**Walking toy warrior robot with smoke**

**Who and why**
- Children from four years up, bought as a gift by parents from a brand that sells online.
- Switched on, the robot strides forward, plays sounds, lights its chest and blows "smoke" from it.
- It reaches the home by parcel. A robot that arrives broken, or that won't walk on the kitchen floor, comes back.

**What it must do**
- Walk forward on a smooth, level floor at 40 mm/s or more on fresh cells.
- Make the smoke from tap water, with no hot surface. A fill holds at least 6 ml and goes in without opening the toy.
- Let a child pose each arm over at least 140°. The arm stays where it is put with a 20 g rifle or shield in its fist.
- Have one on/off control and no remote.

**Limits**
- At most 400 mm tall and 260 mm wide, standing with its forearms level or lower.
- At most 750 g with cells and water.
- Runs at 4.5 V on AA cells (IEC LR6, 14.5 x 50.5 mm) and draws about 3 W.

**Abuse and safety**
- Legs held still while it runs: no damage.
- A 30 N push on one foot: no damage.
- Water spilt while filling must not reach the drive or the electrics.
- A 1 m drop in its carton leaves nothing broken or loose. The rifle and shield come off for packing, and a child can put them back.
- Cells can be reached only with a tool, and its fastener can't get lost.
- EN 71-1 and EN IEC 62115.

**Making it**
- 100,000 a year, at a plastic-toy factory.
- Moulds should open straight; side-moving tooling only where nothing else works.
- Assembly is by hand at benches with short training, so a piece or plug that can go in wrongly will.

---

**A walk that needs no balancing**

The walk settles most of the layout, so I start there. A robot that truly lifts its feet has to balance on one of them. With feet about 55 mm wide side by side, the inner edge of each lies 9 mm outside the middle, so the body would have to sway that far at every step. Driven wheels in the feet would be steady, but the legs wouldn't stride, and the drive would have to run down through them. I choose sliding steps. Both feet stay on the floor and the legs swing in opposite directions. Each foot has two wheels with ratchets, so it rolls forward and grips backward.

Each leg hangs on a rod at 175 mm, with its ankle 133 mm below. An eccentric works in a slot of the leg 15 mm under the rod. A throw of 1.6 mm swings the leg asin(1.6/15) = 6.1° and carries the ankle 14.2 mm each way. A foot fixed to its leg would tilt as much, and over the 76.5 mm wheelbase one end would lift 8 mm. So a strut inside the leg, 14 mm ahead of the main pivots, makes a parallelogram that keeps the sole level.

Two strokes of 28.4 mm give 57 mm a turn. A ratchet of 11 teeth on a 12 mm tyre can waste 3.4 mm each stroke, and play takes more, so I count on 45 mm. For 40 mm/s I need about 53 turns a minute.

**Motor, gears and a clutch**

A push of 2 N at the foot, about a third of the robot's weight, asks most of the crank when its throw points up at the hip rod: 2 x 133 x 1.6/13.4 = 32 N mm. A 130-size motor gives 0.7 mN m at 7,000 rpm. Laid across the hips, its 35.5 mm with shaft and end boss would nearly fill the 36.4 mm between the legs and leave no room for a case. It therefore stands upright, and a single-start worm turns the drive through the right angle. The train is 20 x 30/10 x 30/14 = 129:1. If it passes on 38%, the crank gets 0.7 x 129 x 0.38 = 34 N mm at 54 rpm, and turns at about 62 under an average load.

A child will hold the legs. On fresh cells the stalled motor would put about 130 N mm on the crank, so a clutch sits between the last gear and the shaft. Six 45° dogs at a radius of 4.6 mm are pressed together by a spring that reaches 7.8 N as they ride out. That is 36 N mm before friction, and about 45 to 60 with it: above walking, and below the 80 at which the motor stalls on half-spent cells.

Near dead centre the clutch can't help. There, 30 N on a foot becomes 30 x 133/15 = 266 N at the crank. With 4.6 mm to the middle of the bearing, the 5 mm steel shaft sees about 100 MPa there. Where its flats begin, 83 MPa becomes some 200 with a notch factor of 2.5. It bears about twice that.

The gear case, worm and middle gear are acetal, and the worm wheel and output gear nylon, so unlike plastics run together. The train turns in plain greased holes; even at the worm wheel's 400 rpm I see no need for ball bearings.

**Smoke without heat**

Boiling water is out for safety, and it would also be feeble: 1.1 W evaporates only about 1.5 ml an hour. A perforated piezo disc throws cool droplets for the same power. A cotton wick, pressed on by a light spring, feeds the disc from the tank behind it. Two silicone O-rings hold the disc by its rim, each squeezed from 1.5 to 1.2 mm.

The tank's room is 21.6 x 26.2 x 16.6 mm, or 9.4 ml, and about 8 ml once the fittings are in. The last half millilitre lies below the wick. The lid is welded ultrasonically, since a screwed lid would need a long gasket. A slanted neck is cemented into chest and tank from outside, so overflow runs down the front. A sloping roof inside the chest sheds drips past the motor to two drains outside the hips.

**Arms that stay put**

The arm weighs about 45 g, centred some 50 mm out, and the rifle's 20 g are centred some 115 mm out. Together they turn the shoulder with about 0.045 N m. A tightened plastic joint would creep loose, and clicks would limit the poses. I use an 18 x 2.5 mm O-ring squeezed 16% between the arm's acetal journal and its collar in the torso. I estimate 0.35 N m, which a child overcomes with about 4 N at the fist. Stops allow 160°.

Leaves in the fists click 0.6 mm into notches in the rifle's grip and the shield's stem, so a hard pull frees them.

**Cells, board and wires**

Three AA cells lie side by side in the back. In the feet they would sit lower, but their wires would flex at every step. The door has two tabs, a latch and a captive M2 screw in a brass insert.

One board carries sound, motor switching and the disc's step-up coil. A slide switch cuts everything. The motor takes 0.27 A, the disc 0.25, the speaker 0.12 and the lamp 0.015: 0.655 A x 4.5 V = 2.9 W. No two of the six wire pairs have the same plug series and pole count, so none slips into another's socket, though a narrow plug can be forced into a wider socket of its series. The limbs have no wires.

**Shells for straight moulds**

At 100,000 a year, ABS shells in steel moulds are the obvious way. Head, torso, pelvis, limbs and rifle each split into two halves that open straight, with walls of 1.4 mm, or 1.2 in feet, legs and forearm guards. Pegs for the shoulder and shin armour lie on the parting planes, so they need no slides. Only the torso front, foot, shield and worm have them. The slanted hole in the tank is drilled.

Forty screws are 2.6 x 8 mm, and the two in the shoulder journals are 10 mm long. The crankshaft is cold-headed, with a flat milled on each end. The flats face opposite ways, so the two identical cranks can only go on half a turn apart.

**Order of work**

Gearbox first, then cranks and rods. The legs are closed round their struts and ankles and hung on the rods, and the pelvis closes over them. The back gets its contacts, switch and board; pelvis, head and arms are laid in; the last four plugs go in with the chest lying alongside on its loop of wire; then the chest is screwed on from behind. Service follows the same way back as far as the gearbox, which the pressed cranks and rods keep shut. The mist unit can't be opened either.

**Check against the brief**

- Height and width: met, 360 mm of 400, and 233 mm of 260 over the shoulder armour.
- Mass: 570 g estimated, and thicker mouldings could bring it to 650. Met on either figure, as 750 are allowed; to be weighed.
- 4.5 V and about 3 W: met, 2.9 W.
- Speed: about 47 mm/s expected, 41 at the motor's rated load. To be tested on real floors.
- Water: met, about 8 ml where 6 are asked, with no hot surface and filled from outside. Lime from tap water may clog the disc, which can't be changed: that has to be tested, and the disc made replaceable if it clogs.
- Arms: 160° for the 140° asked, met. Holding 20 g: a wide margin on paper, friction to be tested.
- One control: met.
- Legs held: the clutch slips; its torque is to be tested.
- 30 N on a foot: to be tested. The shaft bears it on paper, but the 2.5 mm walls of the leg's ABS slot take the same 266 N. Their stress is still to be worked out, and so is that of the skirt's forks when the push comes from the side.
- Spills: led outside; to be tested. The board itself has no cover against a leaking tank, and must get one before release.
- Carton drop and both standards: to be tested.
- Weapons off and on: met by the clicks; their pull is to be tested.
- Cells behind a captive screw: met.
- Straight moulds: met but for the four pieces named. The holes in torso front and foot might be drilled, as the tank's is; until that is ruled out, their slides aren't justified.
- Wrong assembly: met for the cranks, wheels and shoulder journals. Open for the plugs, as one can be forced into a wider socket: pairs that share a series need different ones. Open too for the mist disc, which fits back to front but sprays only one way; its seat must be made to refuse that. And open for the output gear and the clutch hub: either can go on the crankshaft back to front, and then the dogs don't engage; their shapes must be made to refuse that too. With a wheel or pawl turned back to front, pawl and ratchet wouldn't meet, so the sole doesn't close over a wheel so turned, nor over a pawl whose pivots have changed sides. Beside each wheel's hub its window is too narrow for a ratchet, which holds it more than 1 mm open; the hub itself has 0.6 mm to spare. Each pawl has one pivot 2.4 mm longer than the other, which on the wrong side lands on a post and holds the sole 2 mm open. Four equal keys would let a shoulder journal in a quarter turn out and shift the arm's stops, so one key in each arm is 3 mm wide and the others 1.8 mm, in slots of 3.2 and 2 mm. Missed for the pawls in two ways: one can be swung over on its pivots, so that its nose points to the middle of the foot and the sole still closes, and the toe's and the heel's can change places. Either way the foot may not grip, so every foot's grip has to be checked on the line. Before release a stop must keep each nose from swinging over, and the seats of toe and heel must be made to differ; both shapes have to be worked out, and the model has neither yet.

I accept three weaknesses. The mist unit can't be repaired, because it is welded and cemented. The lamp dims as the cells run down, since nothing steadies its supply. Play in the leg pivots lets the body rock about 0.8° each way.

design.py (build123d, millimetres) builds the pieces and their assembly, and ends with product, the parts list, where each made piece names the folder of its shop programs. Its other words: bodies: what moves as one, the first standing still; joins: how the copies of a body hold; joints: a tree, each at 0 in the pose drawn; holds_by: the pair that keeps a setting, or hand, or load; flexible: thin and springy; stops: copies that meet at the end of a range; loops: pins that close a linkage; couples: gears, screws, belts and cables; followers: pushed along until they touch; rolls: how it runs on the floor; cables: drawn only; order: each copy with the way it comes from, and how far; show: about six seconds of the product at work; set: formed after fitting; comes_out: pulls right out; along: threaded on before the wire is fixed; yearly: how many are made in a year; spec: the ratings, loads, sizes and flows of such a product; drives: what moves each axis; tools: tool points with their payload. Part 1 of 3:

FILE: design.py
"""Walking toy warrior robot with chest mist, on/off version.

Every moulding is drawn with +z as the way its mould opens. Shell halves have x across and y up, so that y is the height above the floor.
"""
import math
from itertools import combinations

from build123d import *


# ---------------------------------------------------------------- mouldings and screws
WALL, DRAFT, RIB_DRAFT = 1.4, 1.0, 0.6
SKIN, SKIN_GROOVE = 1.2, 0.3  # the thinner wall of shoes, legs and forearm guards, and the depth of its panel lines
RIB, GROOVE, PLAY = 1.2, 0.45, 0.2  # rib tip, depth of panel lines, running play
SLIP, RUN, PRESS = 0.06, 0.1, 0.08  # play of cemented pegs and trapped axles, play of the legs' pivots, interference of hubs, rods and pins
SKY = 70  # higher than any moulding
SCREW_D, SCREW_L, SCREW_HEAD = 2.6, 8, 4.9  # pan-head tapping screw 2.6 x 8
PILOT_D, CLEAR_D, BOSS_D, WELL_D, TUBE_D, SPIGOT = 2.2, 2.9, 5.4, 5.2, 7.6, 0.8
TONGUE_W, TONGUE_T, LAND = 10, 3, 2.9  # flat pegs that carry the armour, and the length without draft where a peg is cemented

# ---------------------------------------------------------------- axes
SHOULDER_Z, ARM_X, ARM_HALF, COLLAR_X = 260, 75, 12.6, 62
ARM_LEFT, ARM_RIGHT = -2, -29
ARM_LOW, ARM_SWING = {"left": -40, "right": -50}, 160  # the stops; the left arm stops before its shield meets the skirt
ARMOUR_TILT = 14
LEG_X, LEG_HALF, HIP_Z, ANKLE_Z = 36.5, 18.3, 175, 42
LINK = 7  # the leg's pivots lie this far behind the middle, the strut's this far before it
HIP_ROD_D, ROD_D, ROD_L, PIN_D = 4, 3, 96, 2  # the rods of legs and struts are pressed through the gearbox and end in forks of the skirt
CRANK_Z, THROW, CRANK_D = 160, 1.6, 9.6  # each crank is an eccentric, and the shaft runs right through it
STRIDE, LEG_STOP = math.degrees(math.asin(THROW / (HIP_Z - CRANK_Z))), 7  # a leg that is forced meets its stop just beyond its stride
WHEEL_R, AXLES = 6, {"toe": -41.5, "heel": 35}
PAWL_Z, PAWL_AWAY, PAWL_LIFT = 8, 9.5, 14.6  # each pawl lies toward the middle of the foot, and its tail stops it at that lift
PAWLS = {"toe": AXLES["toe"] + PAWL_AWAY, "heel": AXLES["heel"] - PAWL_AWAY}
NECK_Z, WAIST_Z, PELVIS_Z = 281, 196, 194
NOZZLE_Z, NOZZLE_SEAT, LAMP_UP = 245, 48.5, 9.4

# ---------------------------------------------------------------- gear train, 20 x 3 x 30/14 = 129 to 1
MODULE, BACKLASH, SHIFT = 0.5, 0.1, 0.3
WORM_WHEEL, FIRST_PINION, MIDDLE_WHEEL, SECOND_PINION, OUTPUT_WHEEL = 20, 10, 30, 14, 30
GEARING = WORM_WHEEL * MIDDLE_WHEEL * OUTPUT_WHEEL / (FIRST_PINION * SECOND_PINION)
WORM_D, WORM_L, MOTOR_Z = 5, 8, 173.5
MIDDLE_WAY, FIRST_WAY = 3, 33  # each shaft lies this many degrees above straight ahead of the one that it drives
CASE_IN, CASE_OUT = 10, 11.5

FRONT = Plane.XZ.location
REAR = Plane(origin=(0, 0, 0), x_dir=(-1, 0, 0), z_dir=(0, 1, 0)).location
SIDE = Plane(origin=(0, 0, 0), x_dir=(0, -1, 0), z_dir=(-1, 0, 0)).location  # x forward, y up, z to the robot's right


# ================================================================ outlines
def polar(r, angle, centre=(0, 0)):
    return centre[0] + r * math.cos(math.radians(angle)), centre[1] + r * math.sin(math.radians(angle))


def flip(points):
    return [(-p[0], *p[1:]) for p in points]


def whole(half):
    """A symmetric outline or set of corners from its right half."""
    return half + flip([p for p in half[::-1] if p[0]])


def both(*outlines):
    return [*outlines, *map(flip, outlines)]


def rect(x0, x1, y0, y1, *radius):
    return [(x0, y0, *radius), (x1, y0, *radius), (x1, y1, *radius), (x0, y1, *radius)]


def turn(points, angle):
    c, s = polar(1, angle)
    return [(p[0] * c - p[1] * s, p[0] * s + p[1] * c, *p[2:]) for p in points]


def shift(points, dx, dy):
    return [(p[0] + dx, p[1] + dy, *p[2:]) for p in points]


def stroke(path, width=0.9):
    """The outline of a panel line along a path."""
    ways = [Vector(b[0] - a[0], b[1] - a[1]).normalized() for a, b in zip(path, path[1:])]
    sides = [(a + b) * (width / 2 / (1 + a.dot(b))) for a, b in zip(ways[:1] + ways, ways + ways[-1:])]
    return [(p[0] - s.Y, p[1] + s.X) for p, s in zip(path, sides)] + [(p[0] + s.Y, p[1] - s.X) for p, s in zip(path, sides)][::-1]


def shrink(points, by):
    """The outline moved inward; a third number at a corner is its radius."""
    sense = math.copysign(1, sum(a[0] * b[1] - a[1] * b[0] for a, b in zip(points, points[1:] + points[:1])))
    moved = []
    for before, p, after in zip(points[-1:] + points, points, points[1:] + points[:1]):
        a, b = Vector(p[0] - before[0], p[1] - before[1]).normalized(), Vector(after[0] - p[0], after[1] - p[1]).normalized()
        way = (a + b) * (sense * by / (1 + a.dot(b)))
        moved.append((p[0] - way.Y, p[1] + way.X, *(max(r - by * math.copysign(1, sense * a.cross(b).Z), 0.2) for r in p[2:])))
    return moved


def wire(points, z=0.0):
    """A closed outline of lines, rounded where a corner has a radius."""
    spots, corners = [Vector(p[0], p[1], z) for p in points], []
    for before, p, after, given in zip(spots[-1:] + spots, spots, spots[1:] + spots[:1], points):
        if len(given) < 3:
            corners.append([p])
            continue
        a, b, r = (before - p).normalized(), (after - p).normalized(), given[2]
        half = math.acos(a.dot(b)) / 2
        corners.append([p + a * (r / math.tan(half)), p + (a + b).normalized() * (r / math.sin(half) - r), p + b * (r / math.tan(half))])
    edges = []
    for corner, following in zip(corners, corners[1:] + corners[:1]):
        edges += [Edge.make_three_point_arc(*corner)] if len(corner) > 1 else []
        edges.append(Edge.make_line(corner[-1], following[0]))
    return Wire(edges)


# ================================================================ features
def lumps(*shapes):
    """The solids of shapes and of lists of shapes."""
    return [s for shape in shapes if shape is not None for s in (lumps(*shape) if isinstance(shape, (list, tuple)) else shape.solids())]


def fused(*shapes):
    first, *rest = lumps(*shapes)
    return lumps(first.fuse(*rest)) if rest else [first]


def less(shapes, *tools):
    return lumps([s.cut(*lumps(*tools)) for s in lumps(shapes)]) if lumps(*tools) else lumps(shapes)


def twins(*shapes):
    return lumps(shapes, [s.mirror(Plane.YZ) for s in lumps(*shapes)])


def prism(outline, z0, z1, draft=DRAFT, true_at=None):
    """An extrusion that narrows by its draft from z0 to z1; the outline holds at z0, or at true_at."""
    if not draft:
        return Solid.extrude(Face(wire(outline, z0)), (0, 0, z1 - z0))
    lean = math.tan(math.radians(draft)) * math.copysign(1, z1 - z0)
    return Solid.make_loft([wire(shrink(outline, lean * (z - (z0 if true_at is None else true_at))), z) for z in (z0, z1)], ruled=True)


def taper(length):
    return abs(length) * math.tan(math.radians(RIB_DRAFT))


def post(x, y, d, z0, z1, draft=0.0):
    """A round boss, pin or hole that is d across at z0 and narrows by its draft toward z1."""
    base, length = Plane((x, y, z0), x_dir=(1, 0, 0), z_dir=(0, 0, z1 - z0)), abs(z1 - z0)
    if not draft:
        return Solid.make_cylinder(d / 2, length, base)
    return Solid.make_cone(d / 2, d / 2 - length * math.tan(math.radians(draft)), length, base)


def across(profile, x0=-SKY, x1=SKY):
    """A profile (y, z) extruded along x."""
    return Solid.extrude(Plane.YZ.offset(x0) * Face(wire(profile)), (x1 - x0, 0, 0))


def along(profile, y0=-SKY, y1=SKY):
    """A profile (x, z) extruded along y."""
    return Solid.extrude(Plane.XZ.offset(-y0) * Face(wire(profile)), (0, y1 - y0, 0))


def turned(profile, x=0.0, y=0.0, z=0.0):
    """A profile (radius, z) revolved about an upright axis."""
    return Pos(x, y, z) * Solid.revolve(Plane.XZ * Face(wire(profile)), 360, Axis.Z)


def barrel(profile, at, way="x", full=False):
    """A profile (length, radius) revolved about a line in the parting plane: the half above it, or all of it."""
    solid = Solid.revolve(Rot(-90 * full, 0, 0) * Face(wire(profile)), 360 if full else 180, Axis.X)
    return Pos(0, at, 0) * solid if way == "x" else Pos(at, 0, 0) * Rot(0, 0, 90) * solid


def dome(x, y, z, r, high, foot=0.0):
    """A rivet head or knob of radius r that rises from z, on a shank that goes down to foot."""
    ball = (r * r + high * high) / (2 * high)
    side = Edge.make_three_point_arc((r, z), (math.sqrt(ball * high - high * high / 4), z + high / 2), (0, z + high))
    root = r + (z - foot) * math.tan(math.radians(DRAFT))
    rest = Wire.make_polygon([(0, z + high), (0, foot), (root, foot), (r, z)], close=False)
    return Pos(x, y, 0) * Solid.revolve(Plane.XZ * Face(Wire([side, *rest.edges()])), 360, Axis.Z)


def spike(x, y, z, r, high):
    return turned([(0, -1), (r + 0.1, -1), (r, 0), (r / 4, high, r / 4), (0, high)], x, y, z)


def dot(a, b):
    return a[0] * b[0] + a[1] * b[1] + a[2] * b[2]


def facets(corners):
    """The planes (normal, distance) of a faceted block: its roof over the corners, and drafted sides round them."""
    roof, sides = [], []
    for a, b, c in combinations(corners, 3):
        p, q = [[v - u for u, v in zip(a, other)] for other in (b, c)]
        n = (p[1] * q[2] - p[2] * q[1], p[2] * q[0] - p[0] * q[2], p[0] * q[1] - p[1] * q[0])
        area = math.hypot(*n)
        if abs(n[2]) > 0.04 * area > 0:
            n = [v / math.copysign(area, n[2]) for v in n]
            if all(dot(n, k) <= dot(n, a) + 1e-6 for k in corners):
                roof.append((round(area, 6), n, dot(n, a)))
    for a, b in combinations(corners, 2):
        length = math.hypot(b[0] - a[0], b[1] - a[1])
        for way in (1, -1) if length else ():
            n = (way * (b[1] - a[1]) / length, way * (a[0] - b[0]) / length, 0)
            if all(dot(n, k) <= dot(n, a) + 1e-6 for k in corners):
                c, s = polar(1, DRAFT)
                n = (n[0] * c, n[1] * c, s)
                sides.append((round(length, 6), n, max(dot(n, k) for k in corners)))
    planes = []
    for size, n, d in sorted(sides, reverse=True) + sorted(roof, reverse=True):
        if all(dot(n, m) < 0.998 or size == other and dot(n, m) < 1 - 1e-9 for other, m, _ in planes):  # facets within 3.6 degrees are one
            planes.append((size, n, d))
    return [plane[1:] for plane in planes]


def block(corners, inset=0.0, blend=0.0, floor=0.0):
    """A faceted armour block that stands on the parting plane under its corners (x, y, z), its edges blended.
    With an inset it is the room inside, which runs on below the floor; with a negative one, a skin outside."""
    floor -= inset > 0
    radius = blend - inset if blend - inset > 0.3 and blend else 0
    planes = [(n, d - inset - radius) for n, d in facets(corners)] + [((0, 0, -1), (blend + 2 if radius else 0) - floor)]
    faces = []
    for k, (n, d) in enumerate(planes):
        flat = Plane(Vector(*n) * d, z_dir=n)
        ring = [tuple(flat.from_local_coords((u, v))) for u, v in rect(-900, 900, -900, 900)]
        for m, e in planes[:k] + planes[k + 1:]:
            kept = []
            for p, q in zip(ring, ring[1:] + ring[:1]):
                s, t = dot(m, p) - e, dot(m, q) - e
                kept += [p] if s <= 0 else []
                kept += [tuple(u + (v - u) * s / (s - t) for u, v in zip(p, q))] if s * t < 0 else []
            ring = kept
        ring = [p for p, q in zip(ring, ring[1:] + ring[:1]) if math.dist(p, q) > 1e-6]
        faces += [Face(Wire.make_polygon(ring))] if len(ring) > 2 else []
    solid = Solid(Shell(faces))
    return lumps(solid.offset_3d([], radius, kind=Kind.ARC).split(Plane.XY.offset(floor)))[0] if radius else solid


def slab(outline, high, bevel=0.0, drop=None):
    """The corners of a flat-topped block with a bevelled edge."""
    rim = [(x, y, high - (bevel if drop is None else drop)) for x, y in outline]
    return rim + [(x, y, high) for x, y in shrink(outline, bevel)] if bevel else rim


def swell(rows, inset=0.0):
    """A flowing half body, lofted along y through rows (y, x0, x1, height, fullness); 0.55 is an ellipse and 1 nearly square."""
    sections, lean, base = [], math.tan(math.radians(2 * DRAFT)), -1.0 * (inset > 0)
    for k, (y, x0, x1, high, full) in enumerate(rows):
        a, b = rows[max(k - 1, 0)], rows[min(k + 1, len(rows) - 1)]
        i0, i1, ih = (inset * math.hypot(1, (b[j] - a[j]) / (b[0] - a[0])) for j in (1, 2, 3))
        end = (k == 0) - (k == len(rows) - 1)
        x0, x1, high = x0 + i0, x1 - i1, high - ih
        middle, rise = (x0 + x1) / 2, high - base
        spot = lambda x, z: (x, y + end * (inset + lean * z), z)
        arcs = [Edge.make_bezier(spot(x, base), spot(x - way * lean * rise, base + full * rise),
                                 spot(middle + full * (x - middle) - way * lean * rise, high), spot(middle, high))
                for x, way in ((x0, -1), (x1, 1))]
        sections.append(Wire([*arcs, Edge.make_line(spot(x0, base), spot(x1, base))]))
    return Solid.make_loft(sections)


def raised(skin, outlines, level, floor=0.0):
    """Relief: what lies of a larger skin within the outlines, which hold at that level."""
    return lumps([skin.intersect(prism(o, floor - 2, level + 22, RIB_DRAFT, level)) for o in outlines])


def sunk(skin, outlines, level, reach=22):
    """Panel lines and recesses: what lies above a smaller skin within the outlines."""
    return less([prism(o, level + reach, max(level - reach, -0.5), RIB_DRAFT, level) for o in outlines], skin)


def slots(corners, outlines, slope=0.4):
    """Grooves and recesses with sloping sides in the facets of a block, each in the facet under its middle."""
    cuts = []
    for outline in outlines:
        level = lambda plane, x, y: (plane[1] - plane[0][0] * x - plane[0][1] * y) / plane[0][2]
        facet = min(facets(corners), key=lambda plane: level(plane, *(sum(v) / len(outline) for v in zip(*outline))))
        rings = [[(x, y, level(facet, x, y) + dz / facet[0][2]) for x, y in shrink(outline, by)] for by, dz in ((-slope / 3, GROOVE / 3), (slope, -GROOVE))]
        cuts.append(Solid.make_loft([Wire.make_polygon(ring) for ring in rings], ruled=True))
    return cuts


def room(bodies, *kept):
    """The inside of a shell, less the bosses and ribs that stay in it."""
    return less(fused(bodies), *kept)


def stubs(*kept):
    """What stands of bosses and ribs beyond the parting plane."""
    return lumps([s.split(Plane.XY, keep=Keep.BOTTOM) for s in lumps(*kept) if s.bounding_box().min.Z < -0.01])


def rib(x0, x1, y0, y1, tip):
    """A rib that hangs from the inside of a shell down to its tip."""
    return prism(rect(x0, x1, y0, y1), tip, SKY, -RIB_DRAFT)


def pilot(x, y, mouth, floor):
    """The hole in which a screw cuts its thread, with a lead-in."""
    way, r = math.copysign(1, floor - mouth), PILOT_D / 2
    return turned([(0, mouth - way), (r + 0.3, mouth - way), (r + 0.3, mouth), (r, mouth + 0.4 * way), (r - taper(floor - mouth), floor), (0, floor)], x, y)


def bore(x, y, d, mouth, end, lead, land=0.0):
    """A hole for a rod or pin that is d across over its land and widens by its draft toward its end, with a lead-in at its mouth."""
    way, r = math.copysign(1, end - mouth), d / 2
    start = mouth + way * (lead + land)
    waist = [(r, mouth + way * lead), (r, start)] if land else [(r, start)]
    return turned([(0, mouth - way / 10), (r + lead + 0.1, mouth - way / 10), *waist, (r + taper(end - start), end), (0, end)], x, y)


def peg_hole(x, y, d, mouth, land, floor):
    """A drafted hole in which a peg is cemented over a land, which begins at that level."""
    way, r = math.copysign(1, floor - mouth), (d + SLIP) / 2
    end = land + way * LAND
    return turned([(0, mouth), (r + taper(land - mouth), mouth), (r, land), (r, end), (r - taper(floor - end), floor), (0, floor)], x, y)


def boss(x, y, tip):
    """A screw boss that hangs from the inside of a shell, cored to the wall."""
    spigot = [(BOSS_D / 2 - 0.05, tip), (BOSS_D / 2, 0)] if tip < 0 else [(BOSS_D / 2, tip)]
    return less(turned([(0, tip), *spigot, (BOSS_D / 2 + taper(SKY - tip), SKY), (0, SKY)], x, y), pilot(x, y, tip, SKY + 1))


def tube(x, y, tip):
    """The tube in the other half that meets a boss whose tip is at that level there."""
    return post(x, y, TUBE_D, -tip - SPIGOT, SKY, -RIB_DRAFT)


def well(x, y, tip):
    """In that tube: the socket for the boss, the screw's hole and the well for its head."""
    mouth, foot, top = (BOSS_D + PLAY) / 2, WELL_D / 2, WELL_D / 2 + taper(SKY)
    return turned([(0, -2), (mouth + 0.3, -2), (mouth, 0), (CLEAR_D / 2, 0), (CLEAR_D / 2, WALL), (foot, WALL), (top, WALL + SKY), (0, WALL + SKY)], x, y, -tip)


def seat(x, y, tip):
    """Where the screw of that well lies."""
    return Pos(x, y, WALL - tip)


def tongue(root, shoulder, tip):
    """A flat peg along y on the parting plane, with shoulders and a lead-in."""
    half = TONGUE_W / 2
    return whole([(half + 1.5, root), (half + 1.5, shoulder), (half, shoulder), (half, tip - 0.8), (half - 0.6, tip)])


def socket(x, y, mouth):
    """The socket that is cemented on such a peg, whose width lies along y."""
    slot = shrink(rect(x, x + TONGUE_T, y - TONGUE_W / 2, y + TONGUE_W / 2), -SLIP / 2)
    levels = [(mouth - 1, -taper(3)), (mouth + 2, 0), (mouth + 2 + LAND, 0), (SKY + 1, taper(SKY - mouth))]
    return less(prism(shrink(slot, -RIB), mouth, SKY, -RIB_DRAFT), Solid.make_loft([wire(shrink(slot, by), z) for z, by in levels], ruled=True))


def mirrored(piece, about=Plane.XY):
    with BuildPart() as other:
        add(piece)
        mirror(about=about, mode=Mode.REPLACE)
    return other.part


# ================================================================ head
EAR_Z, SPEAKER_Z, SPEAKER_SEAT = 317.5, 315, 14
HEAD_SCREWS = [(0, 338, 1), (0, 285.5, 1)]
SKULL_HALF, SKULL_BLEND, SKULL_FRONT, SKULL_BACK = 20.4, 17, 21.5, 24
SKULL_LINE_END = (13.2, 344.5)  # the panel lines run open over the crown and meet at the seam
FACE = whole([(0, 329, 23.5), (0, 318, 24.5), (0, 300, 24.5), (15, 318, 16.5), (15, 300, 16.5), (14.5, 330, 15.5), (18.8, 318, 9.5), (18.8, 300, 9.5), (18.8, 330, 8.5)])
BROWS = [(2.0, [(0, 313.5), (24, 321), (24, 330), (0, 327)]), (2.8, [(0, 316.2), (25, 327.6), (25, 331), (0, 328)])]
EYE = [(3.5, 312.6), (15.3, 316.6), (14.8, 311), (8.5, 308.3), (3.5, 310.2)]
NOSE = whole([(0, 314, 25.6), (1.6, 314, 25), (0, 303.8, 27.1), (3.5, 303.8, 24.4)])
JAW = whole([(0, 304.3, 28), (17.3, 304.8, 17.3), (0, 286.5, 26), (16, 291.3, 17.2), (17.3, 298, 16.5)])
JAW_LINES = [[(0.3, z - 0.7), (7.8, z + 0.7), (7.8, z + 2.1), (0.3, z + 0.7)] for z in (299.2, 294.2)]
JAW_RECESS = [(9, 292.6), (15, 294), (15, 300.6), (9, 300.1)]
CREST = whole([(0, 317.3, 29.3), (7.2, 325, 25), (0, 330, 28.7), (0, 346.3, 23), (7.2, 346, 19), (7.2, 332, 24.3), (0, 347.8, 7), (7.2, 347.3, 6)])
CREST_LINES = [[(0.3, z - 0.8), (5.6, z + 2.6), (5.6, z + 4.2), (0.3, z + 0.8)] for z in (324, 329.7, 335.4)]
CHEEK = [(15.6, 289, 18.5), (22.6, 289, 17.5), (15.6, 301, 18.5), (22.6, 301, 17.5), (18, 309, 11.5), (22.6, 309, 11)]
CHEEK_LINES = [rect(x, x + 1.3, 290, 299.8) for x in (16.6, 18.45, 20.3)]
HELMET_SIDE = slab(rect(-22.2, 22.2, 289.6, 312), 5)
EAR_TAB = [(21, 294.6, 7), (24.8, 294.6, 6), (21, 308, 4.5), (24.8, 308, 4)]
TEMPLE = [(15, 338.5, 4.5), (21, 338.5, 4.5), (15, 326, 8.5), (21, 326, 8.5)]
ANTENNA = (19.9, 25.4, 322, 360)
EAR = [(17, 0), (17.3, 12.4), (26.5, 12.6, 2.6), (27, 9.6), (27.7, 9.4, 0.5), (28.3, 5.6), (31.3, 4, 3), (31.7, 0)]
EAR_PAD = [(19.6, 310.2, 12.9), (25.2, 310.2, 12.9), (19.6, 319.6, 13.6), (25.2, 319.6, 13.6), (19.6, 322.6, 11.6), (25.2, 322.6, 11.6)]
EAR_ROOM = [(12, 0), (12, 10.8), (25.6, 10.9, 2.4), (26.6, 4), (29.6, 2.6), (29.9, 0)]
NECK = [(277.2, 0), (277.4, 12.9), (NECK_Z + 0.1, 12.9), (NECK_Z + 0.2, 15), (296, 15), (296.3, 0)]
NECK_BORE = [(274, 0), (274, 11.3), (282.7, 11.3), (283, 13.4), (299, 13.4), (299.3, 0)]
NECK_KEY = slab(rect(-17, 17, 277.3, 278.8), 14.5)  # a square flange under the torso's top
NAPE = [whole([(12.3, 309, 24.3), (20.4, 305, 11), (11.3, 299.7, 23.2), (19.3, 296.5, 11)]),
        whole([(11.8, 303, 22.6), (18.4, 299, 10), (10.3, 291.2, 19.3), (16.2, 290.2, 10)])]
NAPE_BAND = whole([(0, 307.8), (12, 306.8), (23, 301.5), (23, 305.5), (12, 310.6), (0, 311.6)])
SOUND_HOLES = [(k * 5.8, 0) for k in (-2, -1, 0, 1, 2)] + [(0, k * 5.8) for k in (-2, -1, 1, 2)] + [polar(11.6, a) for a in (45, 135, 225, 315)]
EYE_PEG = (0, 309, 3)


def skull(depth, inset=0.0):
    return block(slab(rect(-SKULL_HALF, SKULL_HALF, 291, 345.8), depth), inset, SKULL_BLEND)


def antenna(tip, root, inset=0.0):
    x0, x1, z0, z1 = ANTENNA
    return block([(x, z, w) for x in (x0, x1) for z, w in ((z0, root), (z1, tip))], inset, 0.7)


def brow(high, outline):
    """The right half of a band over the eyes, with bevelled edges."""
    (_, _, ridge), (wide, _, side) = FACE[1], FACE[3]
    face = lambda x: ridge - x * (ridge - side) / wide
    rings = [[(x, z + way * by, rise + slant * face(x)) for (x, z), way in zip(outline, (-1, -1, 1, 1))] for by, slant, rise in ((1.5, 0, -1), (1.1, 1, 0), (-0.2, 1, high + 1))]
    return block(FACE, -high).intersect(Solid.make_loft([Wire.make_polygon(ring) for ring in rings], ruled=True))


def helmet():
    """What the two halves of the head have in common along their seam."""
    return lumps(block(HELMET_SIDE), twins(barrel(EAR, EAR_Z), block(TEMPLE)), barrel(NECK, 0, "y"), block(NECK_KEY))


def helmet_room():
    return lumps(block(HELMET_SIDE, WALL), twins(barrel(EAR_ROOM, EAR_Z, full=True)), barrel(NECK_BORE, 0, "y", full=True))


def make_head_front():
    step = across([(348.5, 14), (348.5, 8.5), (350, 6), (361, 4.4), (361, 14)])
    inside = [skull(SKULL_FRONT, WALL), block(FACE, WALL), block(JAW, WALL), block(CREST, WALL),
              twins(block(CHEEK, WALL), antenna(4.4, 7.5, WALL)), helmet_room(), block(slab(rect(-22.2, 22.2, 293, 308), 12.3), WALL)]
    kept = [*(boss(*s) for s in HEAD_SCREWS), turned([(0, 16.5), (1.2, 16.5), (1.5, 17), (1.5, 19.9), (1.5 + taper(10), 30), (0, 30)], *EYE_PEG[:2])]
    with BuildPart() as head:
        add(less(skull(SKULL_FRONT), sunk(skull(SKULL_FRONT, GROOVE), both(stroke([(14.3, 329), SKULL_LINE_END])), 12, 12)))
        add(lumps(helmet(), block(FACE), block(NOSE), twins(block(EAR_TAB), less(antenna(8.5, 10), step))))
        for high, outline in BROWS:
            add(twins(brow(high, outline)))
        add(less(block(CREST), twins(slots(CREST, CREST_LINES, 0.45))))
        add(less(block(JAW), twins(slots(JAW, [*JAW_LINES, JAW_RECESS], 0.5))))
        add(twins(less(block(CHEEK, 0, 0.6), slots(CHEEK, CHEEK_LINES)), block(EAR_PAD, 0, 0.8, 5), dome(22.5, 315.5, 13.4, 2, 1.3, 8)))
        add(room(inside, kept), mode=Mode.SUBTRACT)
        add([prism(eye, 28, 11, DRAFT, 20) for eye in both(EYE)], mode=Mode.SUBTRACT)
    return head.part


def make_head_rear():
    inside = [skull(SKULL_BACK, WALL), [block(tier, WALL) for tier in NAPE], twins(antenna(5.5, 12.5, WALL)), helmet_room()]
    ring = less(post(0, SPEAKER_Z, 28.6, SPEAKER_SEAT, 30, -RIB_DRAFT), post(0, SPEAKER_Z, 26.2, SPEAKER_SEAT - 1, 31, RIB_DRAFT))
    stops = [post(*polar(15, a, (0, SPEAKER_Z)), 1.7, SPEAKER_SEAT - 2, 30, -RIB_DRAFT) for a in (45, 135, 225, 315)]
    with BuildPart() as head:
        add(less(skull(SKULL_BACK), sunk(skull(SKULL_BACK, GROOVE), both(stroke([(14.8, 312), (15.2, 328), SKULL_LINE_END])), 13, 13)))
        add(lumps(helmet(), twins(antenna(5.5, 12.5), block(slab(rect(21, 24.8, 294.6, 308), 3))), [block(tier, 0, 0.8) for tier in NAPE]))
        add(raised(skull(SKULL_BACK, -1.5), [NAPE_BAND], 18) + raised(skull(SKULL_BACK, -1), [whole([(9.3, 310), (7.4, 350)])], 10))
        add(room(inside, [tube(*s) for s in HEAD_SCREWS], ring, stops), mode=Mode.SUBTRACT)
        add(stubs([tube(*s) for s in HEAD_SCREWS]))
        add([well(*s) for s in HEAD_SCREWS] + [post(x, SPEAKER_Z + y, 2, 15, 30) for x, y in SOUND_HOLES], mode=Mode.SUBTRACT)
    return head.part


def make_eye_insert():
    """A dark visor behind both eye holes, cemented on a peg behind the nose."""
    x, y, d = EYE_PEG
    with BuildPart() as visor:
        add(raised(block(FACE, WALL + 0.05), [whole([(15.6, 305.6), (15.6, 317.4)])], 18, 13))
        add(block(FACE, WALL + 1.35), mode=Mode.SUBTRACT)
        add(block(FACE, WALL + 0.05).intersect(post(x, y, d + 2.4, 17, 25, -DRAFT)))
        add([post(x, y, d + 0.1, 15, 25), post(x, y, d + 0.3, 17 + LAND, 25, -DRAFT)], mode=Mode.SUBTRACT)
    return visor.part


# ================================================================ torso
TORSO_SCREWS = [(38, 280, 9), (-38, 280, 9), (37, 210, 12), (-37, 210, 12)]
TORSO_RIM = [(46.5, WAIST_Z + 0.2), (48, 216), (51.5, 246), (51.5, NECK_Z - 0.2)]
CHEST = [(x, z, 12) for x, z in TORSO_RIM] + [(19, 196.7, 38.5), (39, 196.6, 29), (22, 215, 44.5), (43, 221, 31),
    (22, 236, 47.3), (22, 262, 47.3), (45, 246, 32), (20, 270.5, 45), (48, 274, 21), (20, 280.6, 17)]
BACK = [(x, z, 14) for x, z in TORSO_RIM] + [(44, 196.5, 26), (46.5, 218, 26), (48.5, 246, 26), (49, 270, 26), (48, 280.5, 17)]
BREAST = whole([(24, 258, 52), (46.5, 258, 36.7), (24, 212, 49.2), (44, 212, 35.6), (24, 278, 39.6), (50, 278, 21.9), (52, 258, 24), (53, 278, 14), (50, 212, 22)])
PECTORAL = [(49, 275.2), (31, 275.2), (29.8, 264.5), (26.5, 261), (12, 259.5), (11, 232), (15.6, 227.6), (23, 215.6), (29.3, 219.5),
            (27.7, 233.5), (31, 238, 12), (36.5, 242.2, 12), (42.4, 244.8, 6), (47.2, 253.5, 20), (49.6, 263, 30)]
FLANK = [(26, 234), (35, 245), (47, 262), (49.9, 258), (48.6, 244, 30), (44.8, 233.5, 30), (39.5, 224)]
FLANK_RIBS = [(2.2, [(45, 243), (50, 250), (56, 250), (56, 232), (43.5, 238)]),
              (1.5, [(44, 240), (57, 235), (57, 223), (41.5, 231)]), (0.8, [(42, 233), (58, 226), (58, 215.5), (39.5, 224)])]
VENT = [(29.8, 274.8, 34), (49.3, 274.8, 24.5), (33, 285.3, 30.5), (50, 285.3, 22.3)]
VENT_SLATS = [[(34 + 0.45 * k, z), (47.3, z), (47.3, z + 1.6), (34.3 + 0.45 * k, z + 1.6)] for k, z in enumerate((276, 278.1, 280.2, 282.3))]
SHOULDER = [(24, 280.4, 17), (33.5, 288.6, 12), (50.5, 288.8, 11), (51, 283, 20), (31, 282, 21), (24, 272, 17), (51, 272, 21)]
SHOULDER_PAD = [(34.5, 288, 8.5), (47, 288, 8.5), (37, 294.3, 5), (45, 294.3, 5), (34.5, 283, 8.5), (47, 283, 8.5)]
PAD_RECESS = [(37, 289.6), (44.7, 289.6), (43.7, 293), (38.2, 293)]
SHOULDER_CAP = [(46, 288.2, 9), (52, 287.6, 9), (61.6, 279.5, 5), (61.6, 272.5, 12), (52, 274.5, 19), (46, 274.5, 19), (46, 266, 14), (57, 266, 14)]
COLLAR = [(44, 0), (44.3, 17.6), (59, 17.6, 0.8), (59.1, 14.2), (COLLAR_X - 0.15, 14.2, 0.6), (COLLAR_X, 0)]
RING_X, RING_SEAT, RING_BORE, RING_D, RING_CORD = 57.4, 9.2, 11.3, 18, 2.5  # the collar squeezes the friction ring 16% against its seat, which holds the arm with 0.35 N m
COLLAR_ROOM = [(40, 0), (40.3, 16.1), (RING_X + 0.2, 16.1), (RING_X + 0.35, 0)]
JOURNAL_R, BEARING_X, STOP_X, STOP_T, LUG, LUG_R = 8, 50.5, 53.8, 2, 60, 15.2
YOKE = whole([(12, 270.9, 46.4), (26, 272, 40.2), (17, 266.5, 49.3), (21, 258.5, 49.1)])
COLLARBONE = [(11.5, 273, 37.4), (27.5, 277.5, 24.8), (25, 279.2, 20.2), (15, 278.8, 21.4), (18, 277, 30.4)]
BELLY = whole([(11.5, 207, 45.2), (24, 217, 45.2), (16, 230, 48), (10, 210.5, 47.6), (20, 218, 48)])
BELLY_LINES = [rect(-half, half, z, z + 1.8) for half, z in ((9.5, 211), (12.5, 213.7), (15.5, 216.4), (18, 219.1), (17, 221.8))]
BRACE = [(27.5, 233.5, 48.5), (44.3, 222, 35.9), (36, 207.3, 39.2), (22.5, 214.5, 48.7)]
BRACE_SLOTS = [[(29.3, 229.5), (41, 221.3), (39, 218), (29.8, 224.3)], [(29.3, 218), (36.3, 213.3), (34.3, 210), (26.5, 214.7)]]
BELT = [(34.5, 206.5, 37), (41.5, 217, 34.1), (51.3, 208.5, 21.8), (47.5, 197, 21.2), (49, 213.5, 18)]
HOSE = [(25, 211, 44), (35, 204, 36.8), (31.5, 197, 36), (19.5, 204, 43.6)]
HOSE_LINES = [stroke([(26 + 2.2 * k, 212 - 1.55 * k), (20.8 + 2.6 * k, 201.8 - 1.55 * k)], 1.5) for k in range(4)]
CHEST_CORES = [[(x, z, w) for z in (270, 279) for x, w in ((32.5, 29.3), (46, 22))], [(x, z, w) for z in (219.5, 231.5) for x, w in ((15, 45), (27, 45), (30, 43.2))]]  # they join the rooms behind the plates
KNUCKLES = [(-18.3, 18.3, 3.6, 42.4), (-7, 7, 4.2, 43.4), (15.3, 18.6, 3.9, 42.9), (-18.6, -15.3, 3.9, 42.9)]  # the moulded mock hinge
KNUCKLE_Z, KNUCKLE_CORE = 201, slab(rect(-16.5, 16.5, 199.8, 203), 40.5)
FILLER_AT, FILLER_Z, FILLER_TILT = 31, 275.55, 20  # where the filler neck's flange lies on the chest, square to its slope
FILLER_D, FILLER_L, FILLER_BORE, FILLER_FLANGE, FILLER_RISE = 11.42, 11.5, 8.6, 14.4, 1.8  # only the flange is in view
FILLER_HOLE, FILLER_SEAT = 11.5, 11.3  # the tapered neck's ways through chest and tank
FILLER = Pos(0, FILLER_Z, FILLER_AT) * Rot(FILLER_TILT - 90, 0, 0)  # z runs out of the filler
NOZZLE_SCREWS = [polar(18, a, (0, NOZZLE_Z)) for a in (236.25, 303.75)]
TANK_SCREWS, TANK_FACE = [(17, 264), (-17, 264)], 37
WAIST_HALF, WAIST_FRONT, WAIST_BACK = 21, 34, 12
WAIST_SEAT, WAIST_PAD, WAIST_LEDGE = 195.2, 12, 2.6  # the torso stands on a pad before the waist and on one behind it
GUTTER, GUTTER_TIP, DRAIN_X = [(-28, 218.5), (0, 225.5), (28, 218.5)], 9, 41  # a roof over the whole motor sheds drips from the mist unit, to two drains outside the hips

PACK_TOP, DOOR_HALF, DOOR_LOW, DOOR_HIGH = 36, 29, 198.6, 267
PACK = whole([(32.5, 196.7, PACK_TOP), (32.5, 270, PACK_TOP), (37, 196.5, 26), (37, 275, 26), (30, 279.5, 21)])
PACK_TRIMS = [slab(rect(16.5, 31.5, 267.7, 273.5), 37.2, 0.8), slab(rect(31, 41.5, 197.3, 206.5), 33, 0.8),
              [(27, 246, 35), (36.5, 246, 34), (27, 264, 35), (36.5, 264, 34), (39.5, 237, 26.5), (39.5, 273, 26.5)]]
PACK_NOTCH = slab(rect(-10.5, 10.5, 269, 276), 34.5, 1.5)
BACK_BELT = [(41, 217, 27), (51.3, 208.5, 22), (47.5, 197, 22), (39, 197, 27.5), (49, 213.5, 16)]
BACK_RIBS = [(1.9, [(40, 232), (56, 247), (56, 238), (40, 225)]), (1.3, [(39, 226), (57, 241), (57, 230), (39, 217.5)]), (0.7, [(38, 218.5), (58, 233), (58, 221), (38, 210)])]
BACK_KNOBS = [(41, 256.5, 27.3, 8.3, 0.8), (41, 256.5, 28.6, 6.5, 0.8), (40.3, 256.5, 29.6, 4.6, 2.8), (35.8, 201.8, 33, 3.2, 1.8)]
BAY_HALF, BAY_LOW, BAY_HIGH, BAY_FLOOR, LANE = 23.6, 202.2, 260.8, 19, 16  # three AA cells (IEC LR6, 14.5 x 50.5)
TAG_SLOTS = [(LANE, BAY_HIGH - 1), (-LANE, BAY_LOW), (LANE / 2, BAY_LOW), (-LANE / 2, BAY_HIGH - 1)]  # for the contacts' tags
CONTACT_SLOT, CONTACT_LAP, CONTACT_HOLD = 0.6, 2, 11  # ribs stand before both edges of each contact: their distance, reach and height
DOOR_SCREW, DOOR_TABS = (-33, 231), (215, 250)
DOOR_SCREW_D, DOOR_SCREW_L, DOOR_NECK, DOOR_THREAD, INSERT_D = 2, 8, 1.4, 3, 3  # a captive M2 screw in a brass insert
CUP_D, CUP_FLOOR, CUP_LOW, INSERT_TOP = 6.6, -0.3, -1.5, 29.5  # the cup in the door in which the screw's head is sunk
LATCH_Z, LATCH_HALF, LATCH_TAB = 257.5, 6, 3.5
CATCH_X, CATCH_LAP, CATCH_UNDER = -33.7, 0.7, 32.5  # the latch's shoulders click under a ledge on each side of its tab
SWITCH_AT, SWITCH_PAD, SWITCH_SEAT = (41.5, 229.5), 27.5, 21.4
BOARD_Z, BOARD_SEAT, BOARD_HOLES, BOARD_SIZE, BOARD_CORNER = 236, 10, 17, (44, 38, 1.2), 2


def shoulders(inset=0.0):
    blend = 0 if inset else 0.8
    collar = barrel(COLLAR_ROOM, SHOULDER_Z, full=True) if inset else barrel(COLLAR, SHOULDER_Z)
    return twins(block(SHOULDER, inset, blend), block(SHOULDER_PAD, inset, blend), block(SHOULDER_CAP, inset, 3), collar)


def torso_ribs():
    """Inner bearings of the shoulders, the walls round their friction rings, and the ribs that key the neck's flange."""
    return twins(rib(BEARING_X, BEARING_X + RIB, SHOULDER_Z - 19, SHOULDER_Z + 13, 0), rib(17.5, 17.5 + RIB, 276.5, 283, 0),
                 rib(RING_X + 0.5, COLLAR_X + 1, SHOULDER_Z - 19, SHOULDER_Z + 25, 0))


def ring_seat():
    """The bore round a friction ring. It flares toward the seam, so that the closing halves lead the rubber in and can't nip it."""
    outer = COLLAR_X - WALL
    flare = [(SHOULDER_Z + way * half, w) for way in (1, -1) for half, w in ((RING_BORE + 0.95, -1), (RING_BORE - 0.7, 3.5))[::way]]
    return [barrel([(RING_X - 0.1, 0), (RING_X - 0.1, RING_BORE), (outer - 0.15, RING_BORE), (outer, 0)], SHOULDER_Z, full=True), across(flare, RING_X - 0.2, outer - 0.2)]


def waist_pad(depth):
    """It rides up the waist's ledge as the torso is screwed shut, and wedges the floor under the waist's upper flange."""
    return prism(rect(-WAIST_PAD, WAIST_PAD, WAIST_SEAT, WAIST_Z + 1.2), depth - 0.5, depth + WAIST_LEDGE - 0.2, true_at=depth)


def filler_hole():
    """It stands upright in the chest's slope, and the neck's flange covers it."""
    return Pos(0, 0, FILLER_AT - 0.25) * barrel(rect(FILLER_Z - 4.2, FILLER_Z + 4.2, 0, FILLER_HOLE / 2), 0, "y", full=True)


def switch_post():
    """A T that reaches from the chest to the switch's back and takes the thumb's push."""
    (x, z), tip = SWITCH_AT, SWITCH_H - SWITCH_SEAT
    return [rib(-x - 2.6, -x - 2.6 + RIB, z - 5, z + 5, tip), rib(-x - 4.8, -x - 2, z - RIB / 2, z + RIB / 2, tip), rib(-x - 10, -x - 4, z - 0.5, z + 0.5, 0)]


def torso_openings(waist):
    journal = [(BEARING_X - 2, 0), (BEARING_X - 2, JOURNAL_R + PLAY / 2), (COLLAR_X + 1, JOURNAL_R + PLAY / 2), (COLLAR_X + 1, 0)]
    neck = [(278.9, 0), (278.9, 13.05), (283, 13.05), (283, 0)]
    return lumps(twins(barrel(journal, SHOULDER_Z, full=True), ring_seat()), barrel(neck, 0, "y", full=True), block(waist_corners(waist, 190, 199.5), -PLAY / 2, floor=-1))


def waist_corners(depth, z0, z1):
    return whole([(x, z, w) for z in (z0, z1) for x, w in ((WAIST_HALF, depth - 6), (WAIST_HALF - 6, depth))])

def chest_shell():
    chest = whole(CHEST)
    seat_pad = lambda inset: post(0, NOZZLE_Z, 44 - 2 * inset, NOZZLE_SEAT - inset, 30, -DRAFT)
    inside = [block(chest, WALL, 2), shoulders(WALL), seat_pad(WALL), block(BELLY, WALL), twins([block(c, WALL) for c in (VENT, BRACE, BELT)]),
              raised(block(BREAST, WALL, 8), both(shrink(PECTORAL, WALL)), 45), twins([block(c) for c in CHEST_CORES]), block(YOKE, WALL), block(KNUCKLE_CORE)]
    kept = [[boss(*s) for s in TORSO_SCREWS], post(0, NOZZLE_Z, 46.2 + 2 * WALL, NOZZLE_SEAT - WALL, SKY),
            [boss(x, z, TANK_FACE) for x, z in TANK_SCREWS], torso_ribs(), switch_post(), prism(stroke(GUTTER, 1), GUTTER_TIP, SKY, -RIB_DRAFT)]
    with BuildPart() as torso:
        add(lumps(block(chest, 0, 2), shoulders(), seat_pad(0), waist_pad(WAIST_FRONT)))
        add([block(YOKE, 0, 0.8)] + twins(block(COLLARBONE), raised(block(chest, -1.8, 2), [FLANK], 36)))
        for high, outline in FLANK_RIBS:
            add(twins(raised(block(chest, -high, 2), [outline], 20)))
        add(raised(block(BREAST, 0, 8), both(PECTORAL), 45))
        add(twins(less(block(VENT), slots(VENT, VENT_SLATS, 0.55))))
        add(less(block(BELLY), slots(BELLY, BELLY_LINES, 0.65)))
        add(twins(less(block(BRACE), slots(BRACE, BRACE_SLOTS, 0.6)), block(BELT, 0, 0.8)))
        add(twins(less(block(HOSE), slots(HOSE, HOSE_LINES, 0.55))))
        for x0, x1, r, top in KNUCKLES:
            add(across([(KNUCKLE_Z - r - 0.1, 36), (KNUCKLE_Z + r + 0.1, 36), (KNUCKLE_Z + r, top, r - 0.3), (KNUCKLE_Z - r, top, r - 0.3)], x0, x1))
        add([post(0, NOZZLE_Z, 46.2, NOZZLE_SEAT, SKY, -DRAFT)] + twins(slots(SHOULDER_PAD, [PAD_RECESS], 0.6)), mode=Mode.SUBTRACT)
        add(room(inside, kept), mode=Mode.SUBTRACT)
        add(stubs(switch_post()))
        add(torso_openings(WAIST_FRONT), mode=Mode.SUBTRACT)
        add(twins(along([(DRAIN_X - 2.2, -1), (DRAIN_X - 2, 12, 1.9), (DRAIN_X + 2, 12, 1.9), (DRAIN_X + 2.2, -1)], WAIST_Z - 1, WAIST_Z + 2.5)), mode=Mode.SUBTRACT)
        with BuildSketch(Plane.XY.offset(NOZZLE_SEAT)):
            with Locations((0, NOZZLE_Z)):
                Circle(6.5)
            with Locations((0, NOZZLE_Z + LAMP_UP)):
                Circle(3.4)
            with Locations(*NOZZLE_SCREWS):
                Circle(CLEAR_D / 2)
        extrude(amount=-WALL, mode=Mode.SUBTRACT)
    return torso.part


def make_torso_front():
    with BuildPart() as torso:
        add(chest_shell())
        add(filler_hole(), mode=Mode.SUBTRACT)
    return torso.part


def door_outline(gap=0.0):
    x, z = DOOR_SCREW
    return shrink([(DOOR_HALF, DOOR_LOW), (DOOR_HALF, DOOR_HIGH), (-DOOR_HALF, DOOR_HIGH), (-DOOR_HALF, z + 4.4),
                   (x - 3.4, z + 3.4, 3), (x - 3.4, z - 3.4, 3), (-DOOR_HALF, z - 4.4), (-DOOR_HALF, DOOR_LOW)], -gap)


def shoulder_stop():
    """The rib that the journal's lug meets at both ends of the arm's range."""
    y, w = polar(LUG_R + 2.8, (ARM_SWING + LUG - 180) / 2)
    lug_way = [(SHOULDER_Z, 0), (SHOULDER_Z + y, w), (SHOULDER_Z + y + 0.1, -1), (SHOULDER_Z - y - 0.1, -1), (SHOULDER_Z - y, w)]
    return less(rib(STOP_X, STOP_X + STOP_T, SHOULDER_Z - 19, SHOULDER_Z + 19, 0), across(lug_way))


def contact_ribs():
    """With the bay's end walls they make a slot for each edge of each contact."""
    ribs = []
    for way, end in ((1, BAY_LOW), (-1, BAY_HIGH)):
        z0, z1 = sorted((end + way * CONTACT_SLOT, end + way * (CONTACT_SLOT + RIB)))
        spans = [(BAY_HALF - CONTACT_LAP, BAY_HALF + 1), (-BAY_HALF - 1, CONTACT_LAP - BAY_HALF), (-way * LANE / 2 - CONTACT_LAP - 0.4, -way * LANE / 2 + CONTACT_LAP + 0.4)]
        ribs += [prism(rect(x0, x1, z0, z1), BAY_FLOOR - 1, BAY_FLOOR + CONTACT_HOLD, RIB_DRAFT, BAY_FLOOR) for x0, x1 in spans]
    return ribs


def latch_box(x0, x1, half):
    return rect(x0, x1, LATCH_Z - half, LATCH_Z + half)


def make_torso_rear():
    back, ledge, (sx, sz) = whole(BACK), PACK_TOP - WALL, SWITCH_AT
    bay = rect(-BAY_HALF, BAY_HALF, BAY_LOW, BAY_HIGH)
    latch_pit, cup_seat = latch_box(CATCH_X - 1.6, -28, LATCH_HALF + 0.8), ledge + CUP_LOW
    switch_pad = slab(rect(sx - 6.5, sx + 5, sz - 12.5, sz + 13.5), SWITCH_PAD)
    cradle = less(rib(sx - 6.5, sx + 8, sz - 7.7, sz + 7.7, SWITCH_SEAT - 3), prism(rect(sx - 3.5, sx + 3.5, sz - 6.4, sz + 6.4), 10, SWITCH_SEAT, 0),
                  prism(rect(sx - 3, sx + 3, sz - 11, sz + 11), 40, 10, -RIB_DRAFT, 26))
    inside = [block(back, WALL, 2), shoulders(WALL), block(PACK, WALL), block(switch_pad, WALL),
              twins([block(c, WALL) for c in (BACK_BELT, *PACK_TRIMS[1:])], dome(41, 256.5, 27, 3.4, 2.6))]
    kept = [[tube(*s) for s in TORSO_SCREWS], torso_ribs(), twins(shoulder_stop()), cradle,
            prism(shrink(bay, -WALL), BAY_FLOOR - WALL, SKY, -RIB_DRAFT),
            prism(door_outline(WALL), ledge - WALL, SKY, -DRAFT), prism(shrink(latch_pit, -RIB), 24.4, SKY, -DRAFT),
            post(*DOOR_SCREW, 7.2, 24.2, SKY, -DRAFT), post(*DOOR_SCREW, CUP_D + 3, cup_seat - WALL, SKY, -DRAFT), [boss(x, BOARD_Z, BOARD_SEAT) for x in (-BOARD_HOLES, BOARD_HOLES)]]
    dividers = [prism(rect(way * LANE / 2 - 0.5, way * LANE / 2 + 0.5, BAY_LOW + way * 1.2, BAY_HIGH + way * 1.2),
                      BAY_FLOOR + 8, BAY_FLOOR - 1, -RIB_DRAFT) for way in (1, -1)]
    with BuildPart() as torso:
        add(block(back, 0, 2))
        for high, outline in BACK_RIBS:
            add(twins(raised(block(back, -high, 2), [outline], 20)))
        add(lumps(shoulders(), waist_pad(WAIST_BACK), block(PACK, 0, 0.8), block(PACK_NOTCH), block(switch_pad), twins(block(BACK_BELT, 0, 0.8), [block(c) for c in PACK_TRIMS])))
        add(twins([dome(*knob, 24) for knob in BACK_KNOBS]) + [post(*DOOR_SCREW, 10, PACK_TOP + 0.4, 24, -DRAFT), block(slab(latch_box(-38.5, -28, LATCH_HALF + 2.2), PACK_TOP - 0.8), floor=24)])
        add(room(inside, kept), mode=Mode.SUBTRACT)
        add(stubs([tube(*s) for s in TORSO_SCREWS]))
        add(less(prism(bay, BAY_FLOOR, 40, -RIB_DRAFT), dividers, contact_ribs()) + [prism(door_outline(0.3), ledge, 40, -DRAFT)], mode=Mode.SUBTRACT)
        add([prism(latch_box(CATCH_X, -28, LATCH_HALF + 0.8), 25.8, 40, -DRAFT, CATCH_UNDER), prism(latch_box(CATCH_X - 1.3, -33, LATCH_TAB + 0.3), CATCH_UNDER - 0.5, 40, -DRAFT),
             prism(latch_box(CATCH_X - 1.6, CATCH_X + 0.4, LATCH_HALF + 0.3), CATCH_UNDER, 22, -RIB_DRAFT)], mode=Mode.SUBTRACT)
        add(turned([(0, 25.5), (INSERT_D / 2, 25.5), (INSERT_D / 2, INSERT_TOP), (2.35, INSERT_TOP), (2.4, cup_seat),
                    (CUP_D / 2 + 0.25, cup_seat), (CUP_D / 2 + 0.3, ledge + 0.1), (0, ledge + 0.1)], *DOOR_SCREW), mode=Mode.SUBTRACT)
        add(torso_openings(WAIST_BACK) + [well(*s) for s in TORSO_SCREWS], mode=Mode.SUBTRACT)
        add([prism(rect(DOOR_HALF - 3.5, DOOR_HALF + 2.4, z - 4.4, z + 4.4), 31, ledge) for z in DOOR_TABS], mode=Mode.SUBTRACT)
        add([prism(rect(x - 2, x + 2, z, z + 1), 16, BAY_FLOOR + 0.01, 0) for x, z in TAG_SLOTS], mode=Mode.SUBTRACT)
        add(prism(rect(sx - 2.5, sx + 2.5, sz - 4.8, sz + 4.8), 24, 36, 0), mode=Mode.SUBTRACT)
    return torso.part


DOOR_BADGE = whole([(7, 260), (17, 224.5), (10, 201.5)])
DOOR_PANELS = [whole([(4.2, 251), (8, 239.5)]), whole([(6.5, 226), (8.3, 205.5)])]
DOOR_WING = [(14.5, 217), (24.5, 213.5), (19.5, 203), (10.5, 207)]
DOOR_CORNERS = [rect(17.3, 28.5, 260.8, 266.5), rect(17.3, 28.5, 199.1, 204.5)]
DOOR_GRIP = [[(-23, 253), (-19.5, 256.5), (-23, 260)], *(rect(x, x + 0.6, 253, 260) for x in (-24.4, -25.8)), shift(turn(rect(-6, 6, -1.5, 1.5, 1.4), -47), -24.3, 226.5)]  # thumb ribs, and the pad by the screw
DOOR_TANK = whole([(23.5, 0), (23.3, 6.6, 3), (18.6, 6.6), (18.2, 6), (17.8, 6.6)])


def make_battery_door():
    """Its underside lies on z = 0. Two tabs hinge it, the spring latch clicks it shut and the screw locks it."""
    badge = slab(DOOR_BADGE, 6, 1.5, 3)
    barb, under = CATCH_X - CATCH_LAP, CATCH_UNDER - (PACK_TOP - WALL) - 0.1
    spring = [(-27.9, 1), (-28.3, -8, 1.2), (-33, -8, 1.2), (barb + 0.03, under - 0.6), (barb, under), (barb + 1.2, under), (-32.1, -6.9), (-29.4, -6.9), (-29, 1)]
    tab = [(barb + 0.03, under - 0.6), (barb, under), (barb - 0.1, 0.8), (-39, 0.9), (-38.9, 2.3, 0.6), (barb + 1.1, 2.3, 0.6), (barb + 1.15, under - 0.6)]
    bottle = lambda inset: Pos(0, 0, -1.2) * barrel(shrink(DOOR_TANK, inset) if not inset else whole([(21.8, 0), (21.6, 4.9, 2)]), 243, full=bool(inset))
    with BuildPart() as door:
        add(prism(door_outline(), 0, WALL, 0))
        add(lumps(bottle(0).split(Plane.XY.offset(1)), block(badge), twins(block(slab(DOOR_WING, 4, 1.2, 2.2)), [block(slab(c, 3.2, 0.7)) for c in DOOR_CORNERS])))
        add([prism(panel, 7, 5.4, 20, 6) for panel in DOOR_PANELS], mode=Mode.SUBTRACT)
        add([block(badge, WALL), bottle(WALL)], mode=Mode.SUBTRACT)
        with Locations((11.5, 224.7, 6), (-11.5, 224.7, 6)):  # mock screw heads
            Cylinder(3.1, 1)
            with Locations((0, 0, 0.5)):
                Box(3.4, 0.9, 0.8, mode=Mode.SUBTRACT)
                Box(0.9, 3.4, 0.8, mode=Mode.SUBTRACT)
        add(less([prism(rect(DOOR_HALF - 1.8, DOOR_HALF + 1.8, z - 4, z + 4), 0.5, -1.5, 3) for z in DOOR_TABS], prism(rect(DOOR_HALF, 40, DOOR_LOW, DOOR_HIGH), -0.3, 2, 0)))
        for profile, half, draft in ((spring, LATCH_HALF, DRAFT), (tab, LATCH_TAB, -DRAFT)):
            add(along(profile, LATCH_Z - half - 0.2, LATCH_Z + half + 0.2).intersect(prism(latch_box(-42, -20, half), 3, -9, draft)))
        add([prism(mark, 1, WALL + 0.3, 0) for mark in DOOR_GRIP])
        add(post(*DOOR_SCREW, CUP_D, 0, CUP_LOW, DRAFT))
        add([post(*DOOR_SCREW, DOOR_SCREW_D + 0.2, -2, 3), post(*DOOR_SCREW, 2 * DOOR_SCREW_D + 0.5, CUP_FLOOR, 3, -DRAFT)], mode=Mode.SUBTRACT)
    return door.part


def make_door_screw():
    """Its shank is necked behind the thread, so that it backs out of the insert and stays in the door."""
    r, neck, start = DOOR_SCREW_D / 2, DOOR_NECK / 2, DOOR_THREAD - DOOR_SCREW_L
    with BuildPart() as screw:
        add(turned([(0, -DOOR_SCREW_L), (r - 0.25, -DOOR_SCREW_L), (r, 0.25 - DOOR_SCREW_L), (r, start), (neck, start), (neck, 0), (2 * r, 0), (2 * r, 0.7), (1.2, 1.6), (0, 1.6)]))
        add([prism(turn(rect(-1, 1, -0.25, 0.25), a), 0.6, 2, 0) for a in (0, 90)], mode=Mode.SUBTRACT)
    return screw.part


def make_retaining_washer():
    """It is pushed over the screw's thread, grips the neck and can't slip back."""
    with BuildPart() as washer:
        add(post(0, 0, 4.2, 0, -0.5))
        Hole(DOOR_NECK / 2)
    return washer.part


def make_door_insert():
    with BuildPart() as insert:
        add(post(0, 0, INSERT_D, 0, -DOOR_THREAD))
        Hole(DOOR_SCREW_D / 2)
    return insert.part


NOZZLE_SECTION = [(22.8, 0), (22.6, 6, 1), (17, 11), (15.2, 11.5), (14.5, 10.5), (14, 6.5), (5.2, 2.5), (5, -7),
                  (6.2, -7), (6.35, 1.2), (15.5, 5.2), (15.8, 7.6), (16.4, 7.6), (19.9, 3.8), (20.1, 0)]
NOZZLE_NOTCHES, NOZZLE_VANES = 16, 14
VANE = [(5.8, 0), (8.4, 2.6), (10.8, 3.8), (14.2, 4.2)]


def make_nozzle():
    """It lies on the chest at z = 0."""
    dish = turned([(5, 1.9), (5, 3.2), (14.2, 7.4), (14.2, 6.1)])
    hollow = turned([(14.8, 0), (21, 0), (21, 4.5), (16.6, 8.6), (14.8, 8.6)])
    vanes = [prism(turn(stroke(VANE), k * 360 / NOZZLE_VANES), 0, 9, 0) for k in range(NOZZLE_VANES)]
    screws = [(x, z - NOZZLE_Z) for x, z in NOZZLE_SCREWS]
    with BuildPart() as nozzle:
        add(turned(NOZZLE_SECTION))
        add(lumps([dish.intersect(vane) for vane in vanes]))
        add(lumps([hollow.intersect(post(x, y, BOSS_D, 0, 10, -RIB_DRAFT)) for x, y in screws]) + [turned([(0, 0.2), (3.5, 0.2), (3.6, 3.6), (3.5, 6), (0, 6)], 0, LAMP_UP)])
        with Locations((0, 0, 6.2)), PolarLocations(22.3, NOZZLE_NOTCHES):
            Cone(2.5, 2.8, 6, align=(Align.CENTER, Align.CENTER, Align.MIN), mode=Mode.SUBTRACT)
        add([pilot(x, y, 0, 7.2) for x, y in screws] + [post(0, LAMP_UP, 5.08, -1, 9), post(0, LAMP_UP, 5.25, 0.2 + LAND, 9, -DRAFT)], mode=Mode.SUBTRACT)
    return nozzle.part


# ================================================================ pelvis
PELVIS_SCREWS = [(31, 184, 10), (-31, 184, 10), (0, 146.4, -SPIGOT)]
SKIRT = [(145, 55, 28, 27), (156, 56, 31, 29), (166, 54.6, 33, 30), (180, 49, 34, 29.5), (191.5, 43, 33, 27.5)]  # height, half width, front, back
SKIRT_FULL = 0.78
LEG_WAY = [(17.8, 138), (17.8, 148.2), (36, 156), (60, 169), (60, 138)]
HIP_TOP = lambda depth: whole([(36.5, PELVIS_Z - 0.2, depth - 13), (27, PELVIS_Z - 0.4, depth - 3),
                               (14, PELVIS_Z - 0.5, depth), (37.5, 186, depth - 12), (27, 186, depth - 2), (14, 186, depth + 1)])
CODPIECE = whole([(14, 193.2, 38), (12, 174, 39.3), (12, 148, 31.5), (23, 173.5, 35), (26, 192, 32.5), (17.1, 146.5, 27.5), (15.5, 141.6, 15), (16.5, 143.5, 12)])
SEAT_PANEL = [(141.6, 16.2, 27.3), (148, 17.3, 30.8), (158, 19, 32.8), (168, 22, 33.3), (181, 28.5, 32), (192.3, 35, 28.6)]
BUCKLE = whole([(11.5, 192.8, 38.2), (9.2, 175, 39.5), (9.3, 189.8, 41.5), (8, 176.2, 41.7)])
HIP_BLADE = [(43, 191), (50, 178), (32.5, 165.3), (30, 168.5)]
BLADE_LINE = stroke([(44.6, 185), (32.6, 168.4)])
HIP_PLATE = [(16, 190.6), (29.8, 190.6), (29.8, 187.6), (22.4, 173), (27.4, 166), (19.4, 151), (16, 151)]
SEAT_SCOOP = whole([(10, 151), (12.4, 166.4, 3), (0, 168.6, 20)])
HIP_LOUVRES = [[(x, z), (x + 7, z - 1), (x + 5.8, z - 3.4), (x - 1.1, z - 2.4)] for x, z in ((31, 188), (29.4, 184.6), (27.8, 181.2), (26.2, 177.8), (24.6, 174.4))]
SEAT_BANDS = [(0.6, [(20, 166), (56, 181.5), (50, 193), (24, 193)]), (1.2, [(21, 168), (51, 191), (42, 194), (24, 194)])]
ROD_RIB = 43.2  # the rear forks run up into the skirt, as they carry a leg that is pulled sideways


def skirt(back, inset=0.0):
    return swell([(row[0], -row[1], row[1], row[2 + back], SKIRT_FULL) for row in SKIRT], inset)


def seat_panel(inset=0.0):
    return swell([(z, -half, half, high, 0.97) for z, half, high in SEAT_PANEL], inset)
